We sell teaching kits to schools from a catalogue, mostly for pupils of eleven and up.
We need a four-wheel smart robot car kit for programming and robotics lessons.

1. Volume is 5,000 kits a year. It is a cheap product: schools buy whole class sets, so price comes before looks.
2. Pupils build it with hand tools, without soldering or glue, and take it apart again for the next class.
3. Ready to run, with its cables and with anything that moves at full reach, it is at most 270 mm long, 190 mm wide and 200 mm high. Without add-ons it weighs at most 0.9 kg.
4. It carries 0.2 kg of add-on modules on top.
5. With that load it does at least 0.5 m/s on a level floor and climbs a 10 degree ramp without scraping. Floor clearance is at least 10 mm.
6. It turns round in a maze lane 400 mm wide.
7. It follows a line of 19 mm black tape on a pale floor.
8. It finds walls and boxes 120 mm high or more, from 3 cm to 3 m away. It looks over at least 150 degrees without turning the car, in one second or less.
9. It cruises for 2 hours on a charge. It uses the 18650 cells that schools already charge in their own chargers: protected, 65 to 70 mm long, flat or button top. One switch cuts the battery from everything.
10. The controller keeps the outline and header positions of the Arduino UNO R3, for our lesson code and plug-on boards, and is programmed over USB-C. The car also obeys an infrared handset and a phone over Bluetooth.
11. A jammed wheel must do no damage, and a USB lead alone must never drive the wheels.

**Design reasoning**

**Turning round in a lane**

The lane decides the steering. With steered front wheels, an 86 mm wheelbase and 30 degrees of lock, the car's middle runs on a radius of 86 / tan 30° = 149 mm. The outer tyre edge is then at about 227 mm, so the car needs more than 450 mm. I fix all four wheels and run the two sides at different speeds, which also saves the steering linkage.

The price is scrub, since the tyres must slide sideways in a turn. The loaded car weighs 0.95 kg, or 2.3 N a wheel. With a friction of 0.8, an 86 mm base and a 131 mm track, each wheel needs 0.8 × 2.3 × 43 / 78 = 1.0 N, which is 0.034 N m at a radius of 33.5 mm. A base as long as the track would need 0.044. So I push the axles together until the 67 mm tyres stand 19 mm apart, which leaves room for a deck pillar and its lug between them.

A cheap motor that fits is the yellow TT gear motor: 48:1, 200 rpm free at 6 V, 0.08 N m at stall and about 0.03 lasting. A turn takes slightly more than the lasting figure, which is fine for a second or two. The ramp needs 9.3 N × sin 10° plus 3% rolling drag, 1.9 N in all. Over four wheels that is 0.016 N m each. Two motors would need 0.032 each, over their lasting torque, so all four wheels are driven. Free speed is 2π × 0.0335 × 200 / 60 = 0.70 m/s.

**Two flat decks**

A moulded chassis would need a tool for a part 230 mm long. Two laser-cut acrylic decks on brass pillars need none, and pupils can see how the car goes together. Each deck is 230 mm long with a 94 mm waist, which leaves 5.5 mm to the tyres. Six M3 pillars, 40 mm long, hold them apart. The gear motors, the motor driver and the hanging servo fit between.

Each gear motor bolts to an aluminium block that two screws hold to the lower deck. The battery sits at the tail, so I put 70% of the weight on the rear wheels: 3.3 N each, and 10 N with a bump factor of three. The wheel's middle is 39.4 mm outboard of the block, which puts 394 N mm into the deck. Over a strip 28 mm wide, less two 3.3 mm holes, a 4 mm deck sees 394 / (21.4 × 16 / 6) = 6.9 MPa. A 3 mm deck would see 12 MPa, more than I want acrylic to carry for years beside screw holes. The motor's acetal shaft carries the wheel 18 mm out from the gearbox. At its flats it sees roughly 16 MPa, or 5.5 without bumps. Acetal yields at about 65 and stands about 25 in fatigue, enough even if the notch doubles both.

The wheels are two mouldings, an ABS rim and a hollow TPE tyre. At 20,000 of each a year the tools pay. The tyre stretches over the rim and the rim presses on the shaft, so pupils need no glue. The battery box and lid are moulded too; the box's contact walls and the lid's hooks are hard to make cheaply in any other way.

**Seeing the line and the wall**

Three reflective sensors, 17 mm apart, look down through a window in the nose. The tape is 19 mm wide, so while it runs under the row, at least one of them is over it. Their faces are 14 mm above the floor and their rated range is 15 mm. Going lower would eat the floor clearance, so I accept the thin margin and read them as analogue signals. The program then learns each sensor's own white and black.

For obstacles, several fixed ultrasonic sensors would cover 150 degrees, but one HC-SR04 on a 9 g servo is cheaper and sweeps 180. The servo hangs under the upper deck with its shaft up through a window, so the sensor's axis is 95 mm above the floor. Standing on the deck, it would be 23.5 mm higher and would look along the top edge of a 120 mm box. At 500 degrees a second, 150 degrees take 0.3 s. The head weighs about 17 g within 30 mm of its axis, so it hardly loads the servo. Its bracket is 2.5 mm polycarbonate, cut flat and bent hot at a 20 mm neck.

**Cells, power and cables**

Cruising takes about 7 W: four motors at 0.2 A and 6.5 V make 5.2 W, and the electronics about 2 W. One 2.2 Ah cell holds 8.1 Wh and would last little over an hour. Two in series hold 16.3 Wh, good for 2.3 hours. The box lies across the tail of the upper deck, where the lid snaps off and a ribbon lifts the cells out. Between the decks they would be out of reach.

The controller sits on four 12 mm pillars, with a shield plugged on top. I move one mounting hole 1.27 mm from its UNO place, because there an M3 head would overlap the header by about 0.5 mm. The motor driver is a board of its own on the lower deck. Its converters hold the motors' supply at 6.5 V until the pack sinks near that, and then it falls with the pack. Each side can draw 2.3 A at stall and the plugs carry 3 A, so each side has its own feed. A resettable 0.5 A fuse in each motor's circuit ends a jam, and a diode keeps USB power off the motors.

The leads from below pass one 32 × 16 mm slot in the upper deck. The sensor's ribbon makes a high loop so that it can follow the head.

**Building it**

The boards, the motor leads and the battery box come soldered. Pupils bolt the blocks to the motors and screw the drives to the lower deck. Next come the line board, the driver and the long pillars. The servo, controller, battery box and the clip for its lead go on the upper deck, the cables go through the slot, and the deck is screwed down only snug, because acrylic cracks. The shield and plugs follow. The head bracket goes on before its sensor, whose socket covers the servo horn's screw. Wheels and cells come last. The deck screws have a nylon patch, since liquid thread lock crazes acrylic.

**Against the brief**

- Hand building: met, as soldered and glued joints come ready-made. Dismantling: to be tested, for how often a wheel's press fit still grips. Nylon patches wear too, so the kit needs spare deck screws.
- Size: met. Length is 240 of 270 mm with the head turned to its worst angle, width 167 of 190 mm over the power lead, height about 175 of 200 mm at the cable loop.
- Mass: met at about 0.75 of 0.9 kg, by adding up the parts.
- Load of 0.2 kg: met, on the 38 mm of open deck between controller and battery box. Without holes, modules would have to be taped on, so the deck has six M3 holes there, 20 mm apart, for 10 mm screws. The nuts go on from below, most easily before the upper deck is screwed down. A module with other holes can be strapped on through them. The battery's lead would lie in the way, so a nylon clip holds it at the deck's left edge. At 6 N with bumps, the deck sees 6 × 92 / 4 / (84 × 16 / 6) = 0.6 MPa.
- Speed: met. Rolling drag takes about 3% off 0.70 m/s, and a pack down to 6.5 V still gives about 0.6, against 0.5.
- Ramp: met on torque. The tail would scrape above about 13 degrees. By my estimate the loaded centre of mass is still 17 mm ahead of the rear axle on the slope, so heavy modules belong forward.
- Clearance: met, 14 mm against 10 under the screw heads and line sensors, less the little that the tyres give.
- Lane: met. Even turning about its rear axle, the car sweeps 328 of 400 mm.
- Tape: spacing met; reading at 14 mm to be tested on real floors. If it fails, 6 mm risers would leave 11 mm.
- Obstacles: angle met, 180 degrees against 150. Time to be tested: ten echoes at about 60 ms each add 0.6 s to the 0.3 s of turning. Over one second, fewer echoes must do. Range is within the sensor's rating, but to be tested on low boxes. The drag of the ribbon on the head is to be tested.
- Two hours: to be tested. The sum gives 2.3, but the last of the charge can't be used and cells age. A shortfall would call for cells above 2.2 Ah.
- Cells and switch: met. The bays take 65 to 70 mm, raised contacts reach flat tops, and the switch is in the positive lead.
- UNO pattern: met for outline, the four header rows and the six-pin ICSP header, without which some plug-on boards won't work. Driving with a plug-on board: missed. A school's plug-on board takes the place of the shield, and the car can't drive meanwhile, because the motors' supply runs through the shield. The shield must pass the ICSP header and the four rows up to stacking sockets, so that the car drives with a plug-on board on top. Their height over the shield's plugs and cables, and the pins left free, have to be worked out; D11 and D12, which the ICSP header shares, must be freed of the right motors and the ultrasonic sensor. The Bluetooth module hangs over the front sockets and the infrared receiver would look straight into them, so both must move, the receiver to where a plug-on board doesn't hide it from the handset. The model below doesn't have these changes yet, and they hold up its release. A standard UNO swapped in lines up with only three of the four pillars.
- USB-C: to be tested, since the controller's other surface-mounted parts aren't drawn. The socket stands at the board's left edge, and a plug 6.5 mm high passes 10 mm above the front tyre. Handset: met, though the handset itself isn't in the kit. Bluetooth: met for Android phones and iPhones. The cheap HC-06 module doesn't work with iPhones, so the car has an HM-10, a Bluetooth Low Energy module on the same four pins, which may cost a little more.
- Jam: to be tested, for how fast the fuses trip. If a motor overheats first, the driver must cut off sooner. USB alone: met, as the diode blocks its 5 V.
- Price: not costed. Parts and moulds must be priced before release.

The weakest spot is the head. Its sensor stands about 2 mm ahead of the nose, and up to 10 mm when turned, so it meets a wall first. At full speed the car holds 0.23 J. Stopped in 2 mm, that is about 120 N, and an acrylic neck might well crack, which would leave sharp edges within pupils' reach. So the bracket is made of polycarbonate, which bends where acrylic splinters, though it doesn't laser-cut as cleanly. The neck would see 120 × 21 / (20 × 2.5² / 6) = 121 MPa, about twice what polycarbonate takes before it stays bent, so a hard knock can leave the sensor askew. The servo's 4.8 mm acetal shaft, 27 mm below the sensor's axis, would see about 300 MPa and snap. So this stays open: the lower deck's nose needs a soft bumper that reaches past the turned head. It would lie far below the sensor's axis, and the length has 30 mm to spare. It isn't in the model yet, and its give has to be worked out. The bracket is a small flat-cut part that a school can replace with a few screws.

design.py (build123d, millimetres) builds the pieces and their assembly, and ends with product, the parts list, where each made piece names the folder of its shop programs. Its other words: bodies: what moves as one, the first standing still; joins: how the copies of a body hold; joints: a tree, each at 0 in the pose drawn; holds_by: the pair that keeps a setting, or hand, or load; flexible: thin and springy; couples: gears, screws, belts and cables; rolls: how it runs on the floor; cables: drawn only; order: each copy with the way it comes from, and how far; show: about six seconds of the product at work; along: threaded on before the wire is fixed; in_place: wound, tied or threaded where it sits; yearly: how many are made in a year; spec: the ratings, loads, sizes and flows of such a product; drives: what moves each axis; tools: tool points with their payload. Part 1 of 3:

FILE: design.py
"""Four-wheel smart robot car. The nose points to -Y, the car's left side to +X."""
import math

from build123d import *


# Decks and pillars
DECK_T, DECK_LENGTH, WAIST, NOSE_R, WING_Y, DECK_CORNER, LUG_SPAN, LUG_W = 4, 230, 94, 90, 87, 2.5, 136, 11
LOWER_Z, LONG_PILLAR, SHORT_PILLAR = 17, 40, 12
LOWER_TOP = LOWER_Z + DECK_T
UPPER_Z = LOWER_TOP + LONG_PILLAR
UPPER_TOP = UPPER_Z + DECK_T
CORNER_X, CORNER_Y, LUG_X = 51, 92, 55
PILLARS = [(side * x, y) for side in (1, -1) for x, y in ((CORNER_X, -CORNER_Y), (LUG_X, 0), (CORNER_X, CORNER_Y))]
PILLAR_AF, PILLAR_CHAMFER = 4.7, 0.4
PILLAR_THREAD, PILLAR_DRILLED = 7.5, 10
M3, M3_CORE, M3_CLEAR, M2_CLEAR, M3_NUT, M3_LOCK_NUT, M2_NUT = 3, 2.5, 3.3, 2.3, 2.4, 4, 1.6
CABLE_SLOT, CABLE_SLOT_Y = (32, 16), -55
MODULE_Y, MODULE_PITCH = 32, 20  # free holes for add-on modules
LEAD_CLIP, CLIP_REACH, CLIP_BORE, CLIP_W, CLIP_T = (36, 29), 7, 3.2, 8, 1  # keeps the battery's lead clear of the modules

# Wheels
FRONT_Y, REAR_Y, TRACK = -47, 39, 131
TYRE_R, TYRE_W, SHOULDER_R, RIM_R, RIM_W = 33.5, 26, 4.6, 26, 25
AXLE_Z = TYRE_R
TREAD_PITCHES, GROOVE_W, GROOVE_DEPTH, GROOVE_Z = 48, 0.7, 0.6, (-8, -2.7, 2.7, 8)
TREAD_LINE = [(3.3, -12.5), (2.9, -8), (1.5, -2.7), (-1.5, 2.7), (-2.9, 8), (-3.3, 12.5)]
SEAT_R, FLANGE_T, TYRE_WALL, TYRE_STRETCH = 24, 1.5, 2.4, 0.5
SPOKES, SPOKE_TIP, CROTCH_R, SPOKE_BACK, SPOKE_WALL = 5, 6, 10.3, 7, 1.2
BOWL_R, CAP_R, DIMPLE_R = 9, 4.6, 14.6
HUB_END, HUB_D, SOCKET_DEPTH, SOCKET_PLAY = -16.5, 8, 7.5, 0.1
CRUSH_R, CRUSH_PRESS = 0.45, 0.2  # four crush ribs grip the shaft
SPOKE_TURN = {"front left": -98, "front right": -80, "rear left": -90, "rear right": -110}

# TT gear motor: X is its output shaft, pointing outboard; the motor lies toward -Y
MOTOR_X, GEARBOX_W, GEARBOX_H, GEARBOX_TAIL, GEARBOX_FRONT = 38, 18.8, 22.4, 11.2, -25.8
NECK_END, NECK_W, CAN_END, CAP_END, CAN_D, CAN_W = -37, 17, -46, -50.8, 20, 15
SHAFT_D, SHAFT_FLATS, SHAFT_LENGTH, BOLT_Y, BOLT_PITCH = 5.4, 3.7, 37, -20.6, 17.5
HOOK_Y, STRAP_W, STRAP_T, TIE_Y, TAG_Y, TAG_Z = (-33, -29), 8.5, 0.8, -42, -48.4, 5.9
STRAP_RING, STRAP_EYE_W = 17, 11.5
LAY_Y, GEAR_ROOM = -12, 8.1
WHEEL_STAGES = [36 / 12, 32 / 15, 32 / 16, 30 / 8]  # 48:1, from the wheel inward
BLOCK_T, BLOCK_W, BLOCK_H = 5, 14, 25
BLOCK_TAP_PITCH, BLOCK_THREAD, BLOCK_DRILLED = 9, 7.5, 10
BLOCK_X = MOTOR_X - GEARBOX_W / 2 - BLOCK_T / 2
BLOCK_BOLTS = [AXLE_Z - LOWER_TOP + s * BOLT_PITCH / 2 for s in (-1, 1)]
BLOCKS = [(side * BLOCK_X, y) for y in (FRONT_Y + BOLT_Y, REAR_Y - BOLT_Y) for side in (1, -1)]
BLOCK_SCREWS = [(x, y + s * BLOCK_TAP_PITCH / 2) for x, y in BLOCKS for s in (-1, 1)]

# SG90 servo: Z is its output, z = 0 the top of its tabs
PAN_Y, HEAD_TURN = -96, 3
SERVO_W, SERVO_L, SERVO_MID, SERVO_TABS, SERVO_HOLES, TAB_T = 12.2, 22.6, 5.4, 32.4, 28, 2.4
SERVO_FOOT, SERVO_SEAM, SERVO_ROOF, TOWER_D, TOWER_TOP = -19.5, -15.5, 3.2, 11.8, 7.6
SPLINE_D, SPLINE_TEETH, SPLINE_TOP = 4.8, 21, 10.9
SERVO_PIN_Y, SERVO_MOTOR_Y, SERVO_WALL = 5.2, 10.85, 0.9
SERVO_STAGES = [23 / 7, 32 / 8, 38 / 10, 47 / 9]  # 260:1, from the horn inward
SERVO_SCREWS = [(0, PAN_Y + SERVO_MID + s * SERVO_HOLES / 2) for s in (-1, 1)]
SERVO_WINDOW = (SERVO_W + 0.6, SERVO_L + 0.4)

# Head: Z is the pan axis, z = 0 the underside of the bracket's foot
FOOT_Z, BRACKET_T, BRACKET_BEND_R, FACE_Y = 73.5, 2.5, 2.5, -11
FOOT_W, FOOT_BACK, BRACKET_NECK, HORN_SCREW_X, HORN_ACCESS = 37, 8.5, 20, 12.5, 4.6
FACE_W, EAR_TOP, EAR_ROOT, BROW_TOP = 46, 41, 35.8, 36.7
EYE_Z, EYE_PITCH, EYE_D, EYE_LENGTH = 21.9, 26, 16, 12
SONAR_BOARD, SONAR_HOLES, SONAR_HOLE_D = (45, 20.5), (41, 17.4), 1.8  # HC-SR04
CRYSTAL_DROP, SONAR_PIN_RISE, EYE_HOLE, SONAR_SCREW_HOLE = 7.6, 8.4, 16.6, 2

# Boards
PCB_T, PITCH, XH_PITCH, PIN, LEAD_HOLE = 1.6, 2.54, 2.5, 0.64, 1.0
SOCKET_H, STRIP_H, STACK_BARE, STACK_IN = 8.5, 2.5, 4.2, 4.3
XH_FLOOR, XH_PLUG_TOP = 1.5, 9
XH_SETBACK, XH_SHORT_SETBACK = 2.2, 0.6  # from a side-entry socket's pins to its shroud: JST XH-A and XH-A-1
WIRE, LEAD = 1.3, 1.4
UNO_X, UNO_Y, UNO_Z = 45, 13, UPPER_TOP + SHORT_PILLAR
SHIELD_Z = UNO_Z + PCB_T + SOCKET_H + STACK_BARE + STRIP_H
UNO_OUTLINE = [(0, 0), (66.04, 0), (66.04, 2.54), (68.58, 5.08), (68.58, 37.85), (66.04, 40.39), (66.04, 51.82), (64.52, 53.34), (0, 53.34)]  # Arduino UNO R3
UNO_HOLES = [(13.97, 2.54), (66.04, 7.62), (66.04, 35.56),
             (13.97, 50.8)]  # 15.24 on the UNO, where an M3 head meets the header
# Through-hole parts: (leads, pitch, x, y, turn); x, y is the middle of the row of leads
UNO_HEADERS = {"digital high": (10, PITCH, 30.226, 50.8, 0), "digital low": (8, PITCH, 54.61, 50.8, 0),
               "power": (8, PITCH, 36.83, 2.54, 0), "analogue": (6, PITCH, 57.15, 2.54, 0)}  # Arduino UNO R3
ICSP_ROWS = [(3, PITCH, x, 27.94, 90) for x in (63.627, 66.167)]  # Arduino UNO R3
USB_AT = (-0.5, 38.1)
JACK_AT, JACK_AXIS, JACK_MOUTH = (11.9, 9.9), 6.5, -13.7  # 5.5 x 2.1 barrel jack
JACK_LEGS = [(0, 0, 90), (-6, 0, 90), (-3, -4.7, 0)]
SHIELD_PARTS = {"wireless": (4, PITCH, 53, 45.5, 0), "line": (5, XH_PITCH, 37, 44, 0), "driver": (6, XH_PITCH, 35, 33, 0),
                "sonar": (4, XH_PITCH, 49, 25, 0), "motor supply": (2, XH_PITCH, 28, 13, 0), "servo": (3, PITCH, 51, 35.5, 0),
                "infrared": (3, PITCH, 20.7, 44.8, 180), "I2C": (2, PITCH, 13.5, 50.8, 0), "second I2C": (2, PITCH, 7.2, 50.8, 0),
                "spare": (8, PITCH, 2.2, 41.9, 90), "inputs": (6, PITCH, 2.2, 17.6, 90), "terminal": (2, 3.5, 4.6, 4.8, -90),
                "buzzer": (2, 7.6, 12, 19.5, 90)}
DRIVER_Y, DRIVER_SIZE, DRIVER_HOLE_PITCH, DRIVER_Z = -4, (62, 46), (53, 37), LOWER_TOP + SHORT_PILLAR
DRIVER_HOLES = [(a * DRIVER_HOLE_PITCH[0] / 2, b * DRIVER_HOLE_PITCH[1] / 2) for a in (1, -1) for b in (1, -1)]
MOTOR_SOCKET_X, MOTOR_SOCKET_Y = 26.5, 6
DRIVER_PARTS = {"signals": (6, XH_PITCH, 0, -18, 180), "supply": (2, XH_PITCH, 0, 18, 180),
                "front left": (2, XH_PITCH, MOTOR_SOCKET_X, -MOTOR_SOCKET_Y, 90), "front right": (2, XH_PITCH, -MOTOR_SOCKET_X, -MOTOR_SOCKET_Y, 90),
                "rear left": (2, XH_PITCH, MOTOR_SOCKET_X, MOTOR_SOCKET_Y, -90), "rear right": (2, XH_PITCH, -MOTOR_SOCKET_X, MOTOR_SOCKET_Y, -90)}
LINE_Y, LINE_BOARD, LINE_CORNER, LINE_SPACER = -90.5, (50, 22), 3, 3
LINE_Z, LINE_HOLES, LINE_SOCKET = LOWER_TOP + LINE_SPACER, [(12.5, 6), (-12.5, 6)], (5, XH_PITCH, 0, -1.3, 180)
LINE_EYES, LINE_EYE_LEADS, LINE_WINDOW = [(x, -7) for x in (-17, 0, 17)], (5.5, 2.54), (47, 8)  # TCRT5000
LINE_EYE_BODY, LINE_EYE_DROP = (10.2, 5.8), 3  # on risers, 14 above the floor
WIRELESS_BOARD, WIRELESS_BUTTON = (15.5, 37, 1.2), (-5, 4)

# Battery box: z = 0 its underside
BOX_Y, BOX_L, BOX_W, BOX_H, LID_H, BOX_WALL, BOX_CORNER, DRAFT = 73, 91, 43, 15.5, 7, 1.5, 2.5, 1
INSIDE_R, ROOT_R = BOX_WALL / 2, 0.4  # where floor and roof meet the walls, and at the roots of the bulkheads
SWITCH_Y, SWITCH_Z, SWITCH_TRAVEL, LEAD_EXIT_Y, LEAD_EXIT_Z, LEAD_EXIT_D = 11.5, 12.3, 2.2, -12, 4.4, 3.8
SWITCH_BODY, SWITCH_PITCH, SWITCH_LUG = (6.6, 12.7, 6.4), 4.7, (1.2, 0.8, 3)  # 6 A slide switch, its lugs up
CELL_D, CELL_L, CELL_Y, CELL_Z = 18.4, 68, 9.9, 11.2  # protected 18650; the bays take 65 to 70 long
BAY_X, CRADLE_X, BOX_SCREW_X, DIVIDER_X = -2.8, 14, 24, 29  # the bays give way to the switch
FIN_X, FIN_T, FIN_TOP, FIN_LUG, FIN_DRAFT, HOOK_WAY = 38.7, 1, 16.2, 1, 0.6, 3.8
BULKHEAD_DRAFT, CLIP_RISE = 1.2, 0.25  # a contact's crown is free on its bulkhead, and the taper spreads its legs by 0.4
SHUT_OFF, TONGUE_X, RIBBON_W, RIBBON_T = 3, 42.9, 12, 0.2  # SHUT_OFF: the draft of an opening whose steel shuts on steel
LEDGE_X, LEDGE_Z, LEDGE_H, LEDGE_W = 42.7, 11, 2, 5
SNAP_W, SNAP_T, SNAP_PLAY, SNAP_BITE, SNAP_LEAD_IN = 4.2, (1.4, 1.1), 0.15, 0.6, 1.6  # each hook of the lid lets go at about 8 N
CONTACT_T, CONTACT_W, CONTACT_GAP, CONTACT_R, CONTACT_LEGS = 0.38, 9, 1.1, 0.4, (13.4, 8)
POLE_D, POLE_H, LINK_H = 5, 0.8, 3  # the raised pole reaches a flat-topped cell, and centres a spring
BARB_W, BARB_L, BARB_RISE, BARB_Z = 2.6, 3, 8, 4
SOLDER_TAG, TAG_RELIEF, TAG_EYE, TAG_EYE_X = (4.2, 3.5), 0.8, 1.5, 2.8
SPRING_D, SPRING_WIRE, SPRING_COILS, SPRING_FREE = 9, 0.7, 2.5, 12.5  # 5, 10 and 13 N on cells of 65, 68 and 70
FUSE_BODY, FUSE_PITCH, FUSE_LEAD, FUSE_DROP, FUSE_RISE = (3, 8.9, 9.5), 5.1, 0.8, 0.4, 3  # MF-RG400
LEAD_TIE_X, LEAD_PITCH, LEAD_BEND_R = 42.15, 1.5, 3 * LEAD
CONTACT_FACE, TAG_EYE_Y = FIN_X - CONTACT_GAP / 2 - CONTACT_T, (CONTACT_W - SOLDER_TAG[1]) / 2
SPRING_FITTED = 2 * CONTACT_FACE - POLE_H - CELL_L

CUT = Mode.SUBTRACT
UP = (Align.CENTER, Align.CENTER, Align.MIN)


def block(x, y, z, mode=Mode.ADD):
    """A box over three spans; a single number is a centred width."""
    x, y, z = [sorted(s) if isinstance(s, tuple) else (-s / 2, s / 2) for s in (x, y, z)]
    with Locations((x[0], y[0], z[0])):
        Box(x[1] - x[0], y[1] - y[0], z[1] - z[0], align=Align.MIN, mode=mode)


def rod(d, x, y, z, mode=Mode.ADD):
    """A cylinder along the one axis that is given as a span."""
    k = [isinstance(v, tuple) for v in (x, y, z)].index(True)
    start, end = (x, y, z)[k]
    with Locations(tuple((start + end) / 2 if i == k else v for i, v in enumerate((x, y, z)))):
        Cylinder(d / 2, abs(end - start), rotation=[(0, 90, 0), (90, 0, 0), (0, 0, 0)][k], mode=mode)


def outline(points, plane=Plane.XY):
    with BuildSketch(plane) as sketch:
        with BuildLine():
            Polyline(*points, close=True)
        make_face()
    return sketch.sketch


def turned(profile, x=0, y=0, mode=Mode.ADD):
    """Revolves (radius, z) points about an upright axis."""
    revolve(outline(profile, Plane((x, y, 0), (1, 0, 0), (0, -1, 0))), Axis((x, y, 0), (0, 0, 1)), mode=mode)


def flatted(d, flats, plane):
    with BuildSketch(plane) as sketch:
        Circle(d / 2)
        Rectangle(flats, d, mode=Mode.INTERSECT)
    return sketch.sketch


def rounded(width, length, radius, z, y=0):
    with BuildSketch(Plane.XY.offset(z)) as sketch:
        with Locations((0, y)):
            RectangleRounded(width, length, radius)
    return sketch.sketch


def across(y):
    """The plane across Y at y, with its normal toward -Y."""
    return Plane.XZ.offset(-y)


def row(count, pitch):
    return [(k - (count - 1) / 2) * pitch for k in range(count)]


def seat(part, z=PCB_T):
    """Where a through-hole part stands on its board."""
    return Pos(part[2], part[3], z) * Rot(0, 0, part[4])


def leads(part):
    return [tuple((seat(part) * Pos(x, 0)).position)[:2] for x in row(part[0], part[1])]


def lean(height, angle=DRAFT):
    return height * math.tan(math.radians(angle))


# ---------------------------------------------------------------- chassis

def deck_outline():
    with BuildSketch() as sketch:
        with Locations((0, NOSE_R - DECK_LENGTH / 2)):
            Circle(NOSE_R)
        split(bisect_by=Plane.XZ.offset(WING_Y))
        mirror(about=Plane.XZ)
        Rectangle(WAIST, 2 * WING_Y)
        SlotOverall(LUG_SPAN, LUG_W)
        fillet([v for v in sketch.vertices() if abs(abs(v.Y) - WING_Y) < 0.01 or abs(abs(v.X) - WAIST / 2) < 0.01], DECK_CORNER)
        with Locations(*PILLARS):
            Circle(M3_CLEAR / 2, mode=CUT)
    return sketch.sketch


LINE_SCREWS = [(x, LINE_Y + y) for x, y in LINE_HOLES]
DRIVER_PILLARS = [(x, DRIVER_Y + y) for x, y in DRIVER_HOLES]
UNO_PILLARS = [(UNO_X - x, UNO_Y - y) for x, y in UNO_HOLES]
BOX_SCREWS = [(s * BOX_SCREW_X, BOX_Y) for s in (1, -1)]
MODULE_HOLES = [(x, MODULE_Y + y) for x in row(3, MODULE_PITCH) for y in row(2, MODULE_PITCH)]


def make_lower_deck():
    with BuildPart() as deck:
        extrude(deck_outline(), DECK_T)
        extrude(rounded(*LINE_WINDOW, DECK_CORNER, 0, LINE_Y + LINE_EYES[0][1]), DECK_T, mode=CUT)
        with Locations(*BLOCK_SCREWS, *DRIVER_PILLARS):
            Hole(M3_CLEAR / 2)
        with Locations(*LINE_SCREWS):
            Hole(M2_CLEAR / 2)
    return deck.part


def make_upper_deck():
    with BuildPart() as deck:
        extrude(deck_outline(), DECK_T)
        with BuildSketch():
            with Locations((0, PAN_Y + SERVO_MID)):
                RectangleRounded(*SERVO_WINDOW, 1)
            with Locations((0, CABLE_SLOT_Y)):
                SlotOverall(*CABLE_SLOT)
        extrude(amount=DECK_T, mode=CUT)
        with Locations(*UNO_PILLARS, *BOX_SCREWS, *MODULE_HOLES, LEAD_CLIP):
            Hole(M3_CLEAR / 2)
        with Locations(*SERVO_SCREWS):
            Hole(M2_CLEAR / 2)
    return deck.part


def drill_point(depth):
    """An M3 hole tapped from z = 0: the thread at its major diameter, then the core hole and the drill's point."""
    thread, drilled = depth
    return [(0, 0), (M3 / 2, 0), (M3 / 2, thread), (M3_CORE / 2, thread), (M3_CORE / 2, drilled), (0, drilled + lean(M3_CORE / 2, 31))]


def pillar_blank(length):
    """A brass hexagon standoff (bought), before its M3 holes."""
    end_r, corner_r = PILLAR_AF / 2, PILLAR_AF / 2 + PILLAR_CHAMFER
    with BuildPart() as blank:
        with BuildSketch():
            RegularPolygon(PILLAR_AF / 2, 6, major_radius=False)
        extrude(amount=length)
        turned([(0, 0), (end_r, 0), (corner_r, PILLAR_CHAMFER), (corner_r, length - PILLAR_CHAMFER), (end_r, length), (0, length)], mode=Mode.INTERSECT)
    return blank.part


def make_long_pillar():
    with BuildPart() as pillar:
        add(pillar_blank(LONG_PILLAR))
        hole = drill_point((PILLAR_THREAD, PILLAR_DRILLED))
        turned(hole, mode=CUT)
        turned([(r, LONG_PILLAR - z) for r, z in hole], mode=CUT)
    return pillar.part


def make_short_pillar():
    with BuildPart() as pillar:
        add(pillar_blank(SHORT_PILLAR))
        Hole(M3 / 2)
    return pillar.part


def make_lead_clip():
    """Nylon P-clip (bought): z = 0 its foot, the screw at the origin, the lead along Y."""
    with BuildPart() as holder:
        block((-4, CLIP_REACH - 1), CLIP_W, (0, 2 * CLIP_T))
        for d, mode in ((CLIP_BORE + 2 * CLIP_T, Mode.ADD), (CLIP_BORE, CUT)):
            rod(d, CLIP_REACH, (-CLIP_W / 2, CLIP_W / 2), CLIP_T + CLIP_BORE / 2, mode)
        rod(M3_CLEAR, 0, 0, (0, 2 * CLIP_T), CUT)
    return holder.part


def make_motor_block():
    with BuildPart() as bar:
        Box(BLOCK_T, BLOCK_W, BLOCK_H, align=UP)
        for z in BLOCK_BOLTS:
            rod(M3_CLEAR, (-BLOCK_T, BLOCK_T), 0, z, CUT)
        for y in row(2, BLOCK_TAP_PITCH):
            turned(drill_point((BLOCK_THREAD, BLOCK_DRILLED)), 0, y, CUT)
    return bar.part


# ---------------------------------------------------------------- wheel: Z is the axle, pointing outboard

def star(inset=0):
    half = math.pi / SPOKES
    corners = [(SEAT_R - 1, -SPOKE_TIP / 2), (SEAT_R - 1, SPOKE_TIP / 2), (CROTCH_R * math.cos(half), CROTCH_R * math.sin(half))]
    with BuildSketch(Plane.XY.offset(SPOKE_BACK)) as sketch:
        Polygon(*[Vector(p).rotate(Axis.Z, k * 360 / SPOKES) for k in range(SPOKES) for p in corners], align=None)
        fillet(sketch.vertices().sort_by_distance((0, 0, 0))[:SPOKES], 2.5)
        if inset:
            offset(amount=-inset, kind=Kind.INTERSECTION)
    return sketch.sketch


def make_rim():
    face, seat_z = RIM_W / 2, RIM_W / 2 - FLANGE_T
    with BuildPart(mode=Mode.PRIVATE) as hollow:  # behind the spokes
        extrude(star(SPOKE_WALL), 4, taper=2)
        turned([(6.2, SPOKE_BACK), (9.8, 10.4), (20.5, 9.4), (20.6, SPOKE_BACK)], mode=Mode.INTERSECT)
    with BuildPart(mode=Mode.PRIVATE) as rib:
        extrude(outline([(3, -3), (23, 5), (23, 9.6), (10, 10.8), (6.3, 7.5), (3, 7.5)], Plane.XZ), 1, both=True)
        extrude(outline([(-0.46, -3), (0.46, -3), (0.62, 11), (-0.62, 11)], Plane.YZ), RIM_R, dir=(1, 0, 0), mode=Mode.INTERSECT)
    with BuildPart() as rim:
        # five-spoke star, with the bowl and its cap
        extrude(star(), face - SPOKE_BACK, taper=2)
        turned([(0, SPOKE_BACK), (SEAT_R, SPOKE_BACK), (SEAT_R, face - 1.8), (BOWL_R, face - 0.5), (BOWL_R - 1.1, face - 2.4), (CAP_R + 1, face - 3.9),
                (CAP_R, face - 3.9), (CAP_R - 0.1, face - 3), (CAP_R - 0.5, face - 2.7), (0, face - 2.7)], mode=Mode.INTERSECT)
        add(hollow.part, mode=CUT)
        # barrel with its stepped lip, ledge and two flanges
        turned([(RIM_R, face - 0.3), (RIM_R - 0.3, face), (24.7, face), (24.4, face - 0.5), (22.9, face - 0.5), (22.5, face - 0.9), (22.3, 8.6),
                (20.7, 8.5), (20.6, SPOKE_BACK), (22.3, SPOKE_BACK), (22.6, -face), (RIM_R, -face), (RIM_R, -seat_z - 0.1), (SEAT_R, -seat_z),
                (SEAT_R, seat_z), (RIM_R, seat_z + 0.1)])
        with PolarLocations(0, SPOKES):
            add(rib.part)
        with Locations((0, 0, face + 0.1)), PolarLocations(DIMPLE_R, SPOKES):
            Sphere(1.4, mode=CUT)
        with Locations((0, 0, face - 3.6)), PolarLocations(CAP_R + 1.6, SPOKES):
            Cone(0.6, 0.45, 1.2)
        # hub for the TT motor's shaft, 5.4 with flats 3.7 apart
        turned([(0, HUB_END), (HUB_D / 2, HUB_END), (HUB_D / 2 + lean(SPOKE_BACK - HUB_END, 0.6), SPOKE_BACK), (0, SPOKE_BACK)])
        mouth = flatted(SHAFT_D + SOCKET_PLAY, SHAFT_FLATS + SOCKET_PLAY, Plane.XY.offset(HUB_END))
        extrude(mouth, SOCKET_DEPTH, mode=CUT)
        chamfer(rim.faces().sort_by(Axis.Z)[0].inner_wires()[0].edges(), 0.4)
        floor = HUB_END + SOCKET_DEPTH
        turned([(0, floor), (1.7, floor), (1.5, face - 4.3), (0, face - 4.3)], mode=CUT)
        crush = [(0, HUB_END + 0.6), (CRUSH_R - 0.2, HUB_END + 0.6), (CRUSH_R, HUB_END + 2), (CRUSH_R, floor), (0, floor)]
        for s in (1, -1):
            turned(crush, s * ((SHAFT_FLATS - CRUSH_PRESS) / 2 + CRUSH_R), 0)
            turned(crush, 0, s * ((SHAFT_D - CRUSH_PRESS) / 2 + CRUSH_R))
    return rim.part


def tyre_section(depth, foot):
    """The carcass as (radius, z), a depth under its surface: flat crown, round shoulders, sidewalls down to the radius foot."""
    with BuildSketch(Plane.XZ) as sketch:
        half = [(foot, TYRE_W / 2 - depth), (TYRE_R - 1.1 - depth, TYRE_W / 2 - depth), (TYRE_R - depth, GROOVE_Z[2])]
        Polygon(*[(r, -z) for r, z in half], *reversed(half), align=None)
        fillet(sketch.vertices().group_by(Axis.X)[1], SHOULDER_R - depth)
    return sketch.sketch


def make_tyre():
    bead_r, bead_z = SEAT_R - TYRE_STRETCH, RIM_W / 2 - FLANGE_T  # beads and hollow
    floor = [(TYRE_R - GROOVE_DEPTH, GROOVE_Z[2]), (TYRE_R - GROOVE_DEPTH - 0.75, 9.2), (TYRE_R - 2.7, 11.4), (TYRE_R - 2.7, TYRE_W), (TYRE_R + 2, TYRE_W)]
    with BuildPart(mode=Mode.PRIVATE) as sipe:
        sides = [(y + GROOVE_W / 2, z) for y, z in TREAD_LINE] + [(y - GROOVE_W / 2, z) for y, z in reversed(TREAD_LINE)]
        extrude(outline(sides, Plane.YZ.offset(RIM_R)), TYRE_R, dir=(1, 0, 0))
        extrude(outline(floor + [(r, -z) for r, z in reversed(floor)], Plane.XZ), 5, both=True, mode=Mode.INTERSECT)
    with BuildPart() as tyre:
        revolve(tyre_section(0, RIM_R + 0.05), Axis.Z)
        chamfer([e for e in tyre.edges().filter_by(GeomType.CIRCLE) if e.radius < RIM_R + 0.1], 0.8)
        turned([(bead_r, -bead_z), (RIM_R + 1, -bead_z), (RIM_R + 1, bead_z), (bead_r, bead_z)])
        revolve(tyre_section(TYRE_WALL, RIM_R + 1.5), Axis.Z, mode=CUT)
        turned([(0, TYRE_WALL - bead_z), (RIM_R, TYRE_WALL - bead_z), (RIM_R + 1.5, TYRE_WALL - TYRE_W / 2), (RIM_R + 1.5, TYRE_W / 2 - TYRE_WALL),
                (RIM_R, bead_z - TYRE_WALL), (0, bead_z - TYRE_WALL)], mode=CUT)
        for z in GROOVE_Z:
            root = TYRE_R - GROOVE_DEPTH - 0.1 - 0.12 * (abs(z) - GROOVE_Z[2])
            turned([(root, z - GROOVE_W / 2), (TYRE_R + 1, z - GROOVE_W / 2), (TYRE_R + 1, z + GROOVE_W / 2), (root, z + GROOVE_W / 2)], mode=CUT)
        with PolarLocations(0, TREAD_PITCHES, 180 / TREAD_PITCHES):
            add(sipe.part, mode=CUT)
    return tyre.part


# ---------------------------------------------------------------- TT gear motor (bought); its gears stand at their pitch circles

def make_gearbox_cover():
    half = GEARBOX_W / 2
    with BuildPart() as case:
        block((0, half), (GEARBOX_FRONT, GEARBOX_TAIL), GEARBOX_H)
        fillet(case.edges().filter_by(Axis.X).group_by(Axis.Y)[-1], 4)
        extrude(flatted(GEARBOX_H - 0.4, NECK_W, across(GEARBOX_FRONT)), GEARBOX_FRONT - NECK_END)
        block((0, NECK_W / 2 + 1.9), HOOK_Y, 5)
        block((NECK_W / 2 + STRAP_T + 0.1, NECK_W / 2 + 1.9), (HOOK_Y[1], HOOK_Y[1] + 1.2), 5)  # the lip over the strap
        fillet(case.edges().filter_by(Axis.Z).group_by(Axis.X)[-1], 0.8)
        block((0, 1.3), (GEARBOX_TAIL, GEARBOX_TAIL + 5), 5)
        rod(2.8, (0, 2), GEARBOX_TAIL + 2.7, 0, CUT)
        split(bisect_by=Plane.YZ)
        # gear room, motor seat and plain bearings
        with BuildSketch(Plane.YZ, mode=Mode.PRIVATE) as room:
            with Locations((LAY_Y / 2 - 1.5, 0)):
                SlotCenterToCenter(-LAY_Y + 3, GEARBOX_H - 2.8)
            with Locations(*[(BOLT_Y, z) for z in row(2, BOLT_PITCH)]):
                Circle(2.6, mode=CUT)
        extrude(room.sketch, GEAR_ROOM, mode=CUT)
        extrude(flatted(CAN_D, CAN_W, across(GEARBOX_FRONT)), GEARBOX_FRONT - NECK_END, mode=CUT)
        rod(6.2, 0, (GEARBOX_FRONT, BOLT_Y), 0, CUT)
        rod(SHAFT_D + 0.1, (0, half), 0, 0, CUT)
        rod(2, (0, half - 0.3), LAY_Y, 0, CUT)
        for z in row(2, BOLT_PITCH):
            rod(M3_CLEAR - 0.1, (0, half), BOLT_Y, z, CUT)
    return case.part


def make_gearbox_case():
    with BuildPart() as case:
        add(make_gearbox_cover())
        rod(4, (GEARBOX_W / 2, GEARBOX_W / 2 + 1.2), LAY_Y + 1, 0)  # locating pip
        for z in row(2, BOLT_PITCH - 2):
            rod(3, (GEARBOX_W / 2 - 0.8, GEARBOX_W / 2), GEARBOX_FRONT + 1.9, z, CUT)  # wells of the case screws
    return case.part


def make_motor_can():
    with BuildPart() as can:
        extrude(flatted(CAN_D, CAN_W, across(GEARBOX_FRONT)), GEARBOX_FRONT - CAN_END)
        extrude(flatted(CAN_D - 1, CAN_W - 1, across(GEARBOX_FRONT - 0.6)), GEARBOX_FRONT - CAN_END, mode=CUT)
        rod(6.1, 0, (GEARBOX_FRONT, GEARBOX_FRONT + 1.6), 0)
        rod(2.06, 0, (CAN_END, 0), 0, CUT)
    return can.part


def make_motor_magnet():
    with BuildPart() as magnet:
        extrude(flatted(CAN_D - 1, CAN_W - 3, across(GEARBOX_FRONT - 3)), 13)
        rod(13.4, 0, (CAN_END, 0), 0, CUT)
        split(bisect_by=Plane.XY.offset(4))
    return magnet.part


def make_motor_end_cap():
    with BuildPart() as cap:
        extrude(flatted(CAN_D, CAN_W, across(CAN_END)), CAN_END - CAP_END)
        fillet(cap.faces().sort_by(Axis.Y)[0].edges(), 2)
        extrude(flatted(10, 8.6, across(CAP_END)), 2)
        block((-3, -2.2), (CAP_END - 2, CAP_END - 1.5), 5.5, CUT)
        rod(3.4, 0, (CAP_END - 2, CAP_END - 1.5), 0, CUT)
        rod(11, 0, (CAN_END, CAP_END + 1.3), 0, CUT)
        rod(2.06, 0, (CAP_END - 2, 0), 0, CUT)
        for z in (TAG_Z, -TAG_Z):
            block((-7, -CAN_W / 2 - 1.4), (TAG_Y - 0.8, TAG_Y + 0.8), (z - 0.7, z + 0.7))  # solder tags
    return cap.part


def make_motor_rotor():
    with BuildPart() as rotor:
        rod(2, 0, (CAP_END - 3, LAY_Y - 5.8), 0)
        with BuildSketch(across(GEARBOX_FRONT - 4.5)):  # three-slot armature, commutator and pinion
            Circle(6.4)
            with PolarLocations(5.5, 3):
                Rectangle(4, 1.4, mode=CUT)
        extrude(amount=10)
        rod(9, 0, (GEARBOX_FRONT - 2, GEARBOX_FRONT - 17), 0)
        rod(3.6, 0, (GEARBOX_FRONT - 0.8, CAP_END + 1.5), 0)
        rod(4, 0, (LAY_Y - 10.5, LAY_Y - 5.8), 0)
    return rotor.part


def make_motor_strap():
    inner, outer, nose = NECK_W / 2, NECK_W / 2 + STRAP_T, CAP_END - STRAP_T
    with BuildPart() as strap:
        block(2 * outer, (nose, HOOK_Y[1] + 2), STRAP_W)
        fillet(strap.edges().filter_by(Axis.Z).group_by(Axis.Y)[0], 1.6)
        block(2 * outer, (NECK_END - 1, HOOK_Y[1] + 2), STRAP_EYE_W)
        block(2 * inner, (CAP_END, 0), STRAP_EYE_W, CUT)
        extrude(flatted(STRAP_RING, CAN_W, across(CAP_END)), STRAP_T)
        extrude(flatted(10.4, 9, across(CAP_END)), STRAP_T, mode=CUT)
        block(3 * outer, HOOK_Y, 5.4, CUT)
        for s in (1, -1):  # ejector marks
            rod(2.5, 0, (nose, nose + 0.15), s * 6.8, CUT)
            rod(4, (s * (outer - 0.15), s * outer), CAP_END + 2, 0, CUT)
    return strap.part


def make_gear_pin():
    with BuildPart() as pin:
        rod(2, (0.3 - GEARBOX_W / 2, GEARBOX_W / 2 - 0.3), 0, 0)
    return pin.part


def cluster(steps, bore, axis="X"):
    """A compound gear from (diameter, from, to) steps."""
    with BuildPart() as gear:
        for d, start, end, mode in [*[(*step, Mode.ADD) for step in steps], *([(bore, -30, 30, CUT)] if bore else [])]:
            rod(d, *(((start, end), 0, 0) if axis == "X" else (0, 0, (start, end))), mode)
    return gear.part


def make_crown_gear():
    with BuildPart() as gear:
        rod(15.6, (2.1, 4.6), 0, 0)
        rod(12, (2.1, 3.6), 0, 0, CUT)
        add(cluster([(4, -2.1, 4.6), (7.9, 4.6, GEAR_ROOM - 0.1)], 0))
        rod(2.1, (-GEAR_ROOM, GEAR_ROOM), 0, 0, CUT)
    return gear.part


def make_second_gear():
    return cluster([(15.9, 5, GEAR_ROOM - 0.1), (7.5, -5, 5)], SHAFT_D + 0.1)


def make_third_gear():
    return cluster([(16.3, -4.8, -2.2), (5.9, 0.1 - GEAR_ROOM, -4.8)], 2.1)


def make_output_shaft():
    with BuildPart() as shaft:
        add(cluster([(SHAFT_D, -SHAFT_LENGTH / 2, SHAFT_LENGTH / 2), (17.9, 0.1 - GEAR_ROOM, -5.1)], 0))
        for s in (1, -1):
            for z in (1, -1):
                block((s * (GEARBOX_W / 2 + 1), s * SHAFT_LENGTH), SHAFT_D, (z * SHAFT_FLATS / 2, z * SHAFT_D), CUT)
            rod(1.8, (s * (SHAFT_LENGTH / 2 - 6), s * SHAFT_LENGTH), 0, 0, CUT)
        for end in (0, -1):
            chamfer(shaft.faces().sort_by(Axis.X)[end].outer_wire().edges(), 0.3)
    return shaft.part


def make_cable_tie():
    arm = NECK_W / 2 + STRAP_T
    quarter = [(arm, STRAP_W / 2), (arm - 0.3, TAG_Z + 0.7), (4.4, 9.1), (2.2, 9.85)]
    right = [(x, -z) for x, z in reversed(quarter)] + quarter
    with BuildPart() as tie:
        with BuildSketch(Plane.XZ) as band:
            Polygon(*right, (0, CAN_D / 2 + 0.1), *[(-x, -z) for x, z in right], (0, -CAN_D / 2 - 0.1), align=None)
            loop = band.sketch
            offset(amount=1)
            add(loop, mode=CUT)
        extrude(amount=1.25, both=True)
        block(4.6, 4.6, (CAN_D / 2 + 0.2, CAN_D / 2 + 4.6))
        fillet(tie.faces().sort_by(Axis.Z)[-1].edges(), 0.8)
        block(1, 2.5, (CAN_D / 2 + 4, CAN_D / 2 + 5.8))
    return tie.part


# ---------------------------------------------------------------- SG90 servo and horn (bought); only the output turns the potentiometer

def servo_plan(z, inset=0):
    return rounded(SERVO_W - 2 * inset, SERVO_L - 2 * inset, 1.2 - inset, z, SERVO_MID)


def make_servo_top():
    with BuildPart() as top:
        extrude(servo_plan(-TAB_T), TAB_T + SERVO_ROOF)
        extrude(rounded(SERVO_W, SERVO_TABS, 1.2, -TAB_T, SERVO_MID), TAB_T)
        rod(TOWER_D, 0, 0, (0, TOWER_TOP))
        rod(5.6, 0, SERVO_PIN_Y + 0.7, (0, TOWER_TOP))
        for s in (1, -1):
            rod(M2_CLEAR - 0.1, 0, SERVO_MID + s * SERVO_HOLES / 2, (-TAB_T, 0), CUT)
            block(1.1, (SERVO_MID + s * SERVO_HOLES / 2, s * SERVO_TABS), (-TAB_T, 0), CUT)
        # gear room and bearings
        extrude(servo_plan(-TAB_T, SERVO_WALL), TAB_T + SERVO_ROOF - SERVO_WALL, mode=CUT)
        rod(TOWER_D - 2 * SERVO_WALL, 0, 0, (0, TOWER_TOP - 1), CUT)
        rod(3.4, 0, SERVO_PIN_Y, (0, TOWER_TOP - 1), CUT)
        rod(SPLINE_D + 0.1, 0, 0, (0, TOWER_TOP), CUT)
        rod(1, 0, SERVO_PIN_Y, (0, TOWER_TOP - 0.3), CUT)
    return top.part


def make_servo_case():
    with BuildPart() as case:
        extrude(servo_plan(SERVO_SEAM), -TAB_T - SERVO_SEAM)
        extrude(servo_plan(SERVO_SEAM, SERVO_WALL), -TAB_T - 1 - SERVO_SEAM, mode=CUT)
        for d, y in ((1.3, 0), (1, SERVO_PIN_Y), (3, SERVO_MOTOR_Y)):
            rod(d, 0, y, (SERVO_SEAM, 0), CUT)
    return case.part


def make_servo_bottom():
    with BuildPart() as bottom:
        extrude(servo_plan(SERVO_FOOT), SERVO_SEAM - SERVO_FOOT)
        fillet(bottom.faces().sort_by(Axis.Z)[0].edges(), 0.5)
        extrude(servo_plan(SERVO_FOOT + SERVO_WALL, SERVO_WALL), SERVO_SEAM - SERVO_FOOT, mode=CUT)
        block(4, (-SERVO_L, 0), (SERVO_FOOT + 1.2, SERVO_FOOT + 2.8), CUT)
    return bottom.part


def make_servo_motor():
    with BuildPart() as motor:
        extrude(flatted(10, 8, Plane((0, SERVO_MOTOR_Y, SERVO_SEAM), (0, 1, 0), (0, 0, 1))), -TAB_T - 1 - SERVO_SEAM)
        rod(3, 0, SERVO_MOTOR_Y, (-5, -TAB_T))
        rod(7.2, 0, SERVO_MOTOR_Y, (SERVO_SEAM + 2, -5), CUT)
        rod(1.06, 0, SERVO_MOTOR_Y, (SERVO_SEAM + 1, 0), CUT)
    return motor.part


def make_servo_rotor():
    return cluster([(1, SERVO_SEAM + 1.1, -1.2), (6.6, SERVO_SEAM + 2.1, -5.1), (1.8, 0.1 - TAB_T, -1.2)], 0, "Z")


def make_servo_potentiometer():
    with BuildPart() as pot:
        block(SERVO_W - 2 * SERVO_WALL, 9, (-7.6, -TAB_T - 1))
        chamfer(pot.edges().filter_by(Axis.Z), 1.5)
        rod(1.3, 0, 0, (-7, 0), CUT)
        for x in row(3, 2.5):
            block((x - 0.4, x + 0.4), (3, 3.4), (SERVO_SEAM, -7.6))
    return pot.part


def make_servo_board():
    with BuildPart() as board:
        extrude(rounded(9, 19, 1, SERVO_SEAM - 0.8, SERVO_MID), 0.8)
        block(4, (1, 6), (SERVO_SEAM - 2.2, SERVO_SEAM))
        block(4, (-4, -3), (SERVO_SEAM - 2.6, SERVO_SEAM))
    return board.part


def make_servo_pin():
    return cluster([(1, -TAB_T - 1, TOWER_TOP - 0.3)], 0, "Z")


def make_servo_first_gear():
    return cluster([(9.3, 0.1 - TAB_T, -1.2), (2.1, -1.2, 0.2)], 1.08, "Z")


def make_servo_second_gear():
    return cluster([(8.1, -1, 0.1), (2, -TAB_T + 0.1, -1), (2, 0.1, 2.4)], 1.3, "Z")


def make_servo_third_gear():
    return cluster([(8.2, 0.3, 2), (2.3, 2, TOWER_TOP - 1.1)], 1.08, "Z")


def spline(z, grow=0):
    with BuildSketch(Plane.XY.offset(z)) as sketch:
        Polygon(*[Vector(SPLINE_D / 2 + grow - 0.25 * (k % 2), 0).rotate(Axis.Z, k * 180 / SPLINE_TEETH) for k in range(2 * SPLINE_TEETH)], align=None)
    return sketch.sketch


def make_servo_output():
    with BuildPart() as output:
        add(cluster([(1.2, -6.9, 2.5), (7.9, 2.5, TOWER_TOP - 1.1), (SPLINE_D, 2.5, TOWER_TOP + 0.2)], 0, "Z"))
        extrude(spline(TOWER_TOP + 0.2), SPLINE_TOP - TOWER_TOP - 0.2)
        rod(1.5, 0, 0, (SPLINE_TOP - 5.5, SPLINE_TOP), CUT)
    return output.part


def make_horn():
    socket_top = UPPER_Z + SPLINE_TOP - FOOT_Z
    with BuildPart() as horn:
        with BuildSketch():
            Polygon((-15, -2), (0, -3.2), (15, -2), (15, 2), (0, 3.2), (-15, 2), align=None)
            with GridLocations(30, 1, 2, 1):
                Circle(2)
            for x, d in ((6, 1), (8, 1), (10, 1), (HORN_SCREW_X, 1.5), (15, 1)):
                with GridLocations(2 * x, 1, 2, 1):
                    Circle(d / 2, mode=CUT)
        extrude(amount=-1.5)
        rod(7, 0, 0, (socket_top - 2.6, 0))
        extrude(spline(socket_top, -0.02), -2.6, mode=CUT)
        rod(2.1, 0, 0, (socket_top, 0), CUT)
        rod(4.4, 0, 0, (-0.7, 0), CUT)
    return horn.part


# ---------------------------------------------------------------- head

BEND_OUT = BRACKET_BEND_R + BRACKET_T
SONAR_SCREWS = [(x, EYE_Z + z) for x in row(2, SONAR_HOLES[0]) for z in row(2, SONAR_HOLES[1])]


def bracket_face():
    """The upright of the head bracket as (x, z): two ears, a brow, and the openings for the ultrasonic module."""
    half = FACE_W / 2
    right = [(half, BEND_OUT), (half, EAR_TOP), (14.6, EAR_ROOT), (10.6, EAR_ROOT), (10.6, BROW_TOP + 1), (8, BROW_TOP)]
    with BuildSketch() as sketch:
        Polygon(*right, *[(-x, z) for x, z in reversed(right)], align=None)
        fillet(sketch.vertices().group_by(Axis.Y)[0], 1.5)
        fillet(sketch.vertices().group_by(Axis.Y)[-1], 1.2)
        with Locations((0, EYE_Z)):
            with GridLocations(EYE_PITCH, 1, 2, 1):
                Circle(EYE_HOLE / 2, mode=CUT)
            with Locations((0, -CRYSTAL_DROP)):
                SlotOverall(11, 4.4, mode=CUT)
            with Locations((0, SONAR_PIN_RISE)):
                Rectangle(11, 2.6, mode=CUT)
        with Locations(*SONAR_SCREWS):
            Circle(SONAR_SCREW_HOLE / 2, mode=CUT)
    return sketch.sketch


def bracket_foot():
    with BuildSketch() as sketch:
        with Locations((0, FACE_Y + BEND_OUT)):
            Rectangle(FOOT_W, FOOT_BACK - FACE_Y - BEND_OUT, align=(Align.CENTER, Align.MIN))
        fillet(sketch.vertices(), 1.5)
        Circle(HORN_ACCESS / 2, mode=CUT)
        with GridLocations(2 * HORN_SCREW_X, 1, 2, 1):
            Circle(M2_CLEAR / 2, mode=CUT)
    return sketch.sketch


def make_head_bracket():
    with BuildPart() as bracket:
        extrude(bracket_foot(), BRACKET_T)
        extrude(across(FACE_Y + BRACKET_T) * bracket_face(), BRACKET_T, dir=(0, -1, 0))
        with BuildSketch(Plane.YZ):
            with Locations((FACE_Y + BEND_OUT, BEND_OUT)):
                Circle(BEND_OUT)
                Circle(BRACKET_BEND_R, mode=CUT)
                Rectangle(BEND_OUT, BEND_OUT, align=Align.MAX, mode=Mode.INTERSECT)
        extrude(amount=BRACKET_NECK / 2, both=True)
    return bracket.part


def make_sonar_board():
    """HC-SR04 (bought), z = 0 its front face."""
    with BuildPart() as board:
        block(*SONAR_BOARD, (-PCB_T, 0))
        with GridLocations(*SONAR_HOLES, 2, 2):
            Hole(SONAR_HOLE_D / 2)
        with Locations((0, SONAR_PIN_RISE)), GridLocations(XH_PITCH, 1, 4, 1):
            Hole(LEAD_HOLE / 2)
    return board.part


def make_sonar_header():
    """The module is the kind with a keyed socket, JST S4B-XH-A-1."""
    return make_xh_side_socket(4, XH_SHORT_SETBACK)


def make_sonar_chip():
    with BuildPart() as chip:
        block(3.9, 8.7, (0, 1.5))
        with GridLocations(5, 1.27, 2, 7):
            Box(1.2, 0.4, 0.8, align=UP)
    return chip.part


def make_transducer():
    r = EYE_D / 2
    with BuildPart() as can:
        turned([(0, 0), (r, 0), (r, EYE_LENGTH), (r - 1.5, EYE_LENGTH), (r - 1.5, 3), (1, 3), (3.5, 7), (3.2, 7), (0, 5)])
        fillet(can.edges().group_by(Axis.Z)[-1].sort_by(SortBy.LENGTH)[-1], 0.6)
    return can.part


def make_transducer_mesh():
    r = EYE_D / 2 - 1.5
    with BuildPart() as mesh:
        with BuildSketch():
            Circle(r)
            with Locations(*[Pos(Vector(x, y).rotate(Axis.Z, 45)) for x in row(11, 1.1) for y in row(11, 1.1) if math.hypot(x, y) < r - 0.7]):
                Rectangle(0.6, 0.6, 45, mode=CUT)
        extrude(amount=0.3)
    return mesh.part


def make_crystal():
    with BuildPart() as crystal:
        with BuildSketch():
            SlotOverall(10.3, 3.8)
        extrude(amount=3.5)
        fillet(crystal.faces().sort_by(Axis.Z)[-1].edges(), 0.5)
    return crystal.part


# ---------------------------------------------------------------- bare boards

def drill_leads(parts, d=LEAD_HOLE):
    with Locations(*[p for part in parts for p in leads(part)]):
        Hole(d / 2)


def uno_outline():
    with BuildSketch() as sketch:
        Polygon(*UNO_OUTLINE, align=None)
        fillet(sketch.vertices().group_by(Axis.X)[0], 1)
    return sketch.sketch


def make_controller_board():
    with BuildPart() as board:
        extrude(uno_outline(), PCB_T)
        drill_leads([*UNO_HEADERS.values(), *ICSP_ROWS])
        with Locations(*UNO_HOLES):
            Hole(1.6)
        with BuildSketch():
            with Locations(*[Pos(JACK_AT[0] + x, JACK_AT[1] + y) * Rot(0, 0, turn) for x, y, turn in JACK_LEGS]):
                SlotOverall(3, 1)
        extrude(amount=PCB_T, mode=CUT)
    return board.part


def make_shield_board():
    with BuildPart() as board:
        extrude(uno_outline(), PCB_T)
        drill_leads([*UNO_HEADERS.values(), *SHIELD_PARTS.values()])
    return board.part


def make_driver_board():
    with BuildPart() as board:
        extrude(rounded(*DRIVER_SIZE, 3, 0), PCB_T)
        drill_leads(DRIVER_PARTS.values())
        with Locations(*DRIVER_HOLES):
            Hole(1.6)
    return board.part


def make_line_board():
    with BuildPart() as board:
        extrude(rounded(*LINE_BOARD, LINE_CORNER, 0), PCB_T)
        drill_leads([LINE_SOCKET])
        with Locations(*LINE_EYES), GridLocations(*LINE_EYE_LEADS, 2, 2):
            Hole(LEAD_HOLE / 2)
        with Locations(*LINE_HOLES):
            Hole(1.1)
    return board.part


# ---------------------------------------------------------------- connectors and through-hole parts (bought); z = 0 is the board's face

def pins(count, pitch, z, size=PIN, mode=Mode.ADD):
    with Locations((0, 0, z[0])), GridLocations(pitch, 1, count, 1):
        Box(size, size, z[1] - z[0], align=UP, mode=mode)


def make_header_socket(count):
    with BuildPart() as socket:
        block(count * PITCH, PITCH, (0, SOCKET_H))
        pins(count, PITCH, (-3.2, 0), 0.5)
        pins(count, PITCH, (SOCKET_H - STACK_IN, SOCKET_H), PIN - 0.04, CUT)
        pins(count, PITCH, (SOCKET_H - 0.5, SOCKET_H), 1.3, CUT)
    return socket.part


def make_header_strip(count):
    with BuildPart() as strip:
        with BuildSketch() as cells:
            with GridLocations(PITCH, 1, count, 1):
                Polygon(*[(a * x, a * y) for a in (1, -1) for x, y in ((PITCH / 2, -0.9), (PITCH / 2, 0.9), (0.9, PITCH / 2), (-0.9, PITCH / 2))], align=None)
        extrude(amount=STRIP_H)
        pins(count, PITCH, (0, STRIP_H), PIN - 0.04, CUT)
    return strip.part


def make_header_pin(standing):
    with BuildPart() as pin:
        block(PIN, PIN, (-3.1, STRIP_H + standing))
        chamfer(pin.edges().filter_by(Axis.Z, reverse=True), 0.18)
    return pin.part


def xh_shroud(count):
    """JST XH: the plug comes from +Z, and its two ribs run in the slots."""
    span = (count - 1) * XH_PITCH
    with BuildPart() as shroud:
        block(span + 4.9, (-3.4, 2.35), (0, 7))
        block(span + 3.3, (-2.6, 1.55), (XH_FLOOR, 7), CUT)
        with GridLocations(span, 1, 2, 1):
            block(1.3, (-3.4, -2), (2.5, 7), CUT)
        pins(count, XH_PITCH, (0, 6))
    return shroud.part


def make_xh_socket(count):
    with BuildPart() as socket:
        add(xh_shroud(count))
        pins(count, XH_PITCH, (-3.4, 0))
    return socket.part


def xh_lying(setback):
    """Where the shroud of a side-entry socket lies."""
    return Pos(0, -setback, 3.4) * Rot(90, 0, 0)


def make_xh_side_socket(count, setback):
    with BuildPart() as socket:
        add(xh_lying(setback) * xh_shroud(count))
        pins(count, XH_PITCH, (-3.4, 3.4))
        with GridLocations(XH_PITCH, 1, count, 1):
            block(PIN, (-setback, PIN / 2), (3.4 - PIN / 2, 3.4 + PIN / 2))
    return socket.part


def make_xh_plug(count):
    span = (count - 1) * XH_PITCH
    with BuildPart() as plug:
        block(span + 3.2, (-2.55, 1.5), (XH_FLOOR, XH_PLUG_TOP))
        block(span + 4.8, (-2.55, 2.2), (XH_PLUG_TOP - 1, XH_PLUG_TOP))
        with GridLocations(span, 1, 2, 1):
            block(0.9, (-3.3, -2), (3, XH_PLUG_TOP))
        pins(count, XH_PITCH, (XH_FLOOR, 6.2), PIN - 0.04, CUT)
        pins(count, XH_PITCH, (XH_PLUG_TOP - 2, XH_PLUG_TOP), 1.7, CUT)
    return plug.part


def make_servo_plug():
    with BuildPart() as plug:
        block(3 * PITCH, PITCH, (0, 14))
        pins(3, PITCH, (0, 6.5), PIN - 0.04, CUT)
        pins(3, PITCH, (12, 14), 1.7, CUT)
    return plug.part

def make_barrel_jack():
    with BuildPart() as jack:
        block((JACK_MOUTH, JACK_MOUTH + 3.5), 9, (0, 11))
        block((JACK_MOUTH, 0.6), 8.4, (0, JACK_AXIS))
        rod(8.4, (JACK_MOUTH, 0.6), 0, JACK_AXIS)
        rod(5.6, (JACK_MOUTH, JACK_MOUTH + 9.6), 0, JACK_AXIS, CUT)
        rod(2.1, (JACK_MOUTH + 1.5, 0), 0, JACK_AXIS)
        for x, y, turn in JACK_LEGS:
            with Locations(Pos(x, y) * Rot(0, 0, turn)):
                block(2.2, (-0.2, 0.2), (-3.8, 0.5))
        block((-4.1, -1.9), (-4.9, -4), (0.3, 3))
    return jack.part


def make_barrel_plug():
    """Along -X from the jack's mouth: barrel, moulded grip with four beads, strain relief with four slots between two spines."""
    grip = [(2.75, 0), (4.2, 0), (4.2, 1), (5.2, 2.5), (5.2, 17), (3.9, 20), (3.9, 21.5)]
    ribs = [(r, 21.5 + 3.25 * k + z) for k in range(4) for r, z in ((2.3, 0), (2.3, 1.5), (3.9 - 0.1 * k, 1.5), (3.9 - 0.1 * k, 3.25))]
    with BuildPart() as plug:
        turned([(0, 0), (1.03, 0), (1.03, -9.5), (2.45, -9.5), (2.75, -9.2), *grip, *ribs, (1.6, 34.5), (1.6, 30), (0, 30)])
        for s in (1, -1):
            block(1.4, (s * 2, s * 3.4), (21.5, 34))
        with Locations(*[(0, 0, z) for z in (4.5, 6.3, 11.5, 13.3)]):
            Torus(5.1, 0.4)
    return plug.part


def make_usb_socket():
    """USB-C: x = 0 its mouth, which opens toward -X."""
    with BuildPart() as socket:
        for width, height, corner, depth, mode in ((8.94, 3.2, 1.3, 7.3, Mode.ADD), (8.34, 2.6, 1.1, 6.2, CUT)):
            with BuildSketch(Plane.YZ):
                with Locations((0, 1.6)):
                    RectangleRounded(width, height, corner)
            extrude(amount=depth, mode=mode)
        block((0.8, 7), 6.7, (1.25, 1.95))
    return socket.part


def make_buzzer():
    with BuildPart() as buzzer:
        rod(12, 0, 0, (0, 9.5))
        fillet(buzzer.edges().sort_by(Axis.Z)[-1], 0.5)
        rod(2, 0, 0, (7.5, 9.5), CUT)
        pins(2, SHIELD_PARTS["buzzer"][1], (-3.4, 0), 0.6)
    return buzzer.part


def make_terminal():
    pitch = SHIELD_PARTS["terminal"][1]
    with BuildPart() as terminal:
        extrude(outline([(-3.5, 0), (3.3, 0), (3.3, 5.5), (2.3, 8.8), (-2.2, 8.8), (-3.5, 5)], Plane.YZ), pitch + 0.2, both=True)
        for x in row(2, pitch):
            block((x - 1.2, x + 1.2), (-3.5, 1), (1, 4.4), CUT)
            rod(2.7, x, 0, (7, 8.8), CUT)
            block((x - 0.25, x + 0.25), 2.6, (6.4, 7), CUT)
        pins(2, pitch, (-3.4, 0))
    return terminal.part


def make_infrared_receiver():
    with BuildPart() as receiver:
        block(6, (-2.4, 0.6), (1.5, 8.6))
        with Locations((0, -2, 5.8)):
            Sphere(2.2)
        for turn in (45, -45):
            with Locations(Pos(0, -3.2, 5.8) * Rot(0, turn, 0)):
                block(6, 2.2, 0.5)
        pins(3, PITCH, (-3.2, 1.5), 0.5)
    return receiver.part


def make_line_sensor():
    with BuildPart() as sensor:
        block(*LINE_EYE_BODY, (0, 6.3))
        chamfer(sensor.edges().filter_by(Axis.Z).group_by(Axis.X)[0], 0.8)  # the LED's end
        block(1.2, LINE_EYE_BODY[1], (0, 7))
        with GridLocations(4.4, 1, 2, 1):
            rod(2.9, 0, 0, (0, 6.9))
        with GridLocations(*LINE_EYE_LEADS, 2, 2):
            block(0.5, 0.5, (-2.6 - LINE_EYE_DROP, 0))
    return sensor.part


def make_sensor_riser():
    with BuildPart() as riser:
        block(*LINE_EYE_BODY, (0, LINE_EYE_DROP))
        with GridLocations(*LINE_EYE_LEADS, 2, 2):
            Hole(0.4)
    return riser.part


def make_spacer():
    return cluster([(4.5, 0, LINE_SPACER)], 2.2, "Z")


def make_wireless_board():
    width, length, thick = WIRELESS_BOARD
    with BuildPart() as board:
        block(width, (-1.8, length - 1.8), (0, thick))
        block(13, (6.5, length - 3), (thick, thick + 0.8))
        pins(4, PITCH, (0, thick), mode=CUT)
    return board.part


def make_wireless_chip():
    with BuildPart() as chip:
        block(8, (8, 24), (0, 1))
        with Locations((0, 16)), GridLocations(10, 1.5, 2, 11):
            Box(2.4, 0.8, 0.5, align=UP)
    return chip.part


def make_wireless_button():
    with BuildPart() as button:
        block(3, 4, (0, 1.4))
        rod(1.8, 0, 0, (1.4, 2))
    return button.part


# ---------------------------------------------------------------- battery box

def fin(x, y, z, draft=FIN_DRAFT):
    """A drafted rib over two spans, standing on z[0]; the spans hold at its free end z[1]."""
    sections = []
    for height, grow in ((z[0], lean(abs(z[1] - z[0]), draft)), (z[1], 0)):
        (x0, x1), (y0, y1) = sorted(x), sorted(y)
        sections.append(outline([(x0 - grow, y0 - grow), (x1 + grow, y0 - grow), (x1 + grow, y1 + grow), (x0 - grow, y1 + grow)], Plane.XY.offset(height)))
    loft(sections, ruled=True)


def tub(depth, up):
    """The shell of box or lid: its rim on z = 0, its floor at -up * depth."""
    with BuildPart() as shell:
        extrude(rounded(BOX_L, BOX_W, BOX_CORNER, 0), -up * depth, taper=DRAFT)
        fillet(shell.faces().sort_by(Axis.Z)[0 if up > 0 else -1].edges(), 1.8)
        extrude(rounded(BOX_L - 2 * BOX_WALL, BOX_W - 2 * BOX_WALL, BOX_CORNER - BOX_WALL + 0.2, 0), -up * (depth - BOX_WALL), taper=DRAFT, mode=CUT)
        fillet(shell.faces().filter_by(Axis.Z).sort_by(Axis.Z)[1].edges(), INSIDE_R)
    return shell.part


def wedge(profile, width, z):
    """An (x, z) profile across the middle of the box. It has its width at z[1], and widens toward z[0] by the shut-off draft."""
    root = width / 2 + lean(abs(z[1] - z[0]), SHUT_OFF)
    with BuildPart(mode=Mode.PRIVATE) as solid:
        extrude(outline(profile, Plane.XZ), BOX_W, both=True)
        extrude(outline([(-root, z[0]), (root, z[0]), (width / 2, z[1]), (-width / 2, z[1])], Plane.YZ), BOX_L, both=True, mode=Mode.INTERSECT)
    return solid.part
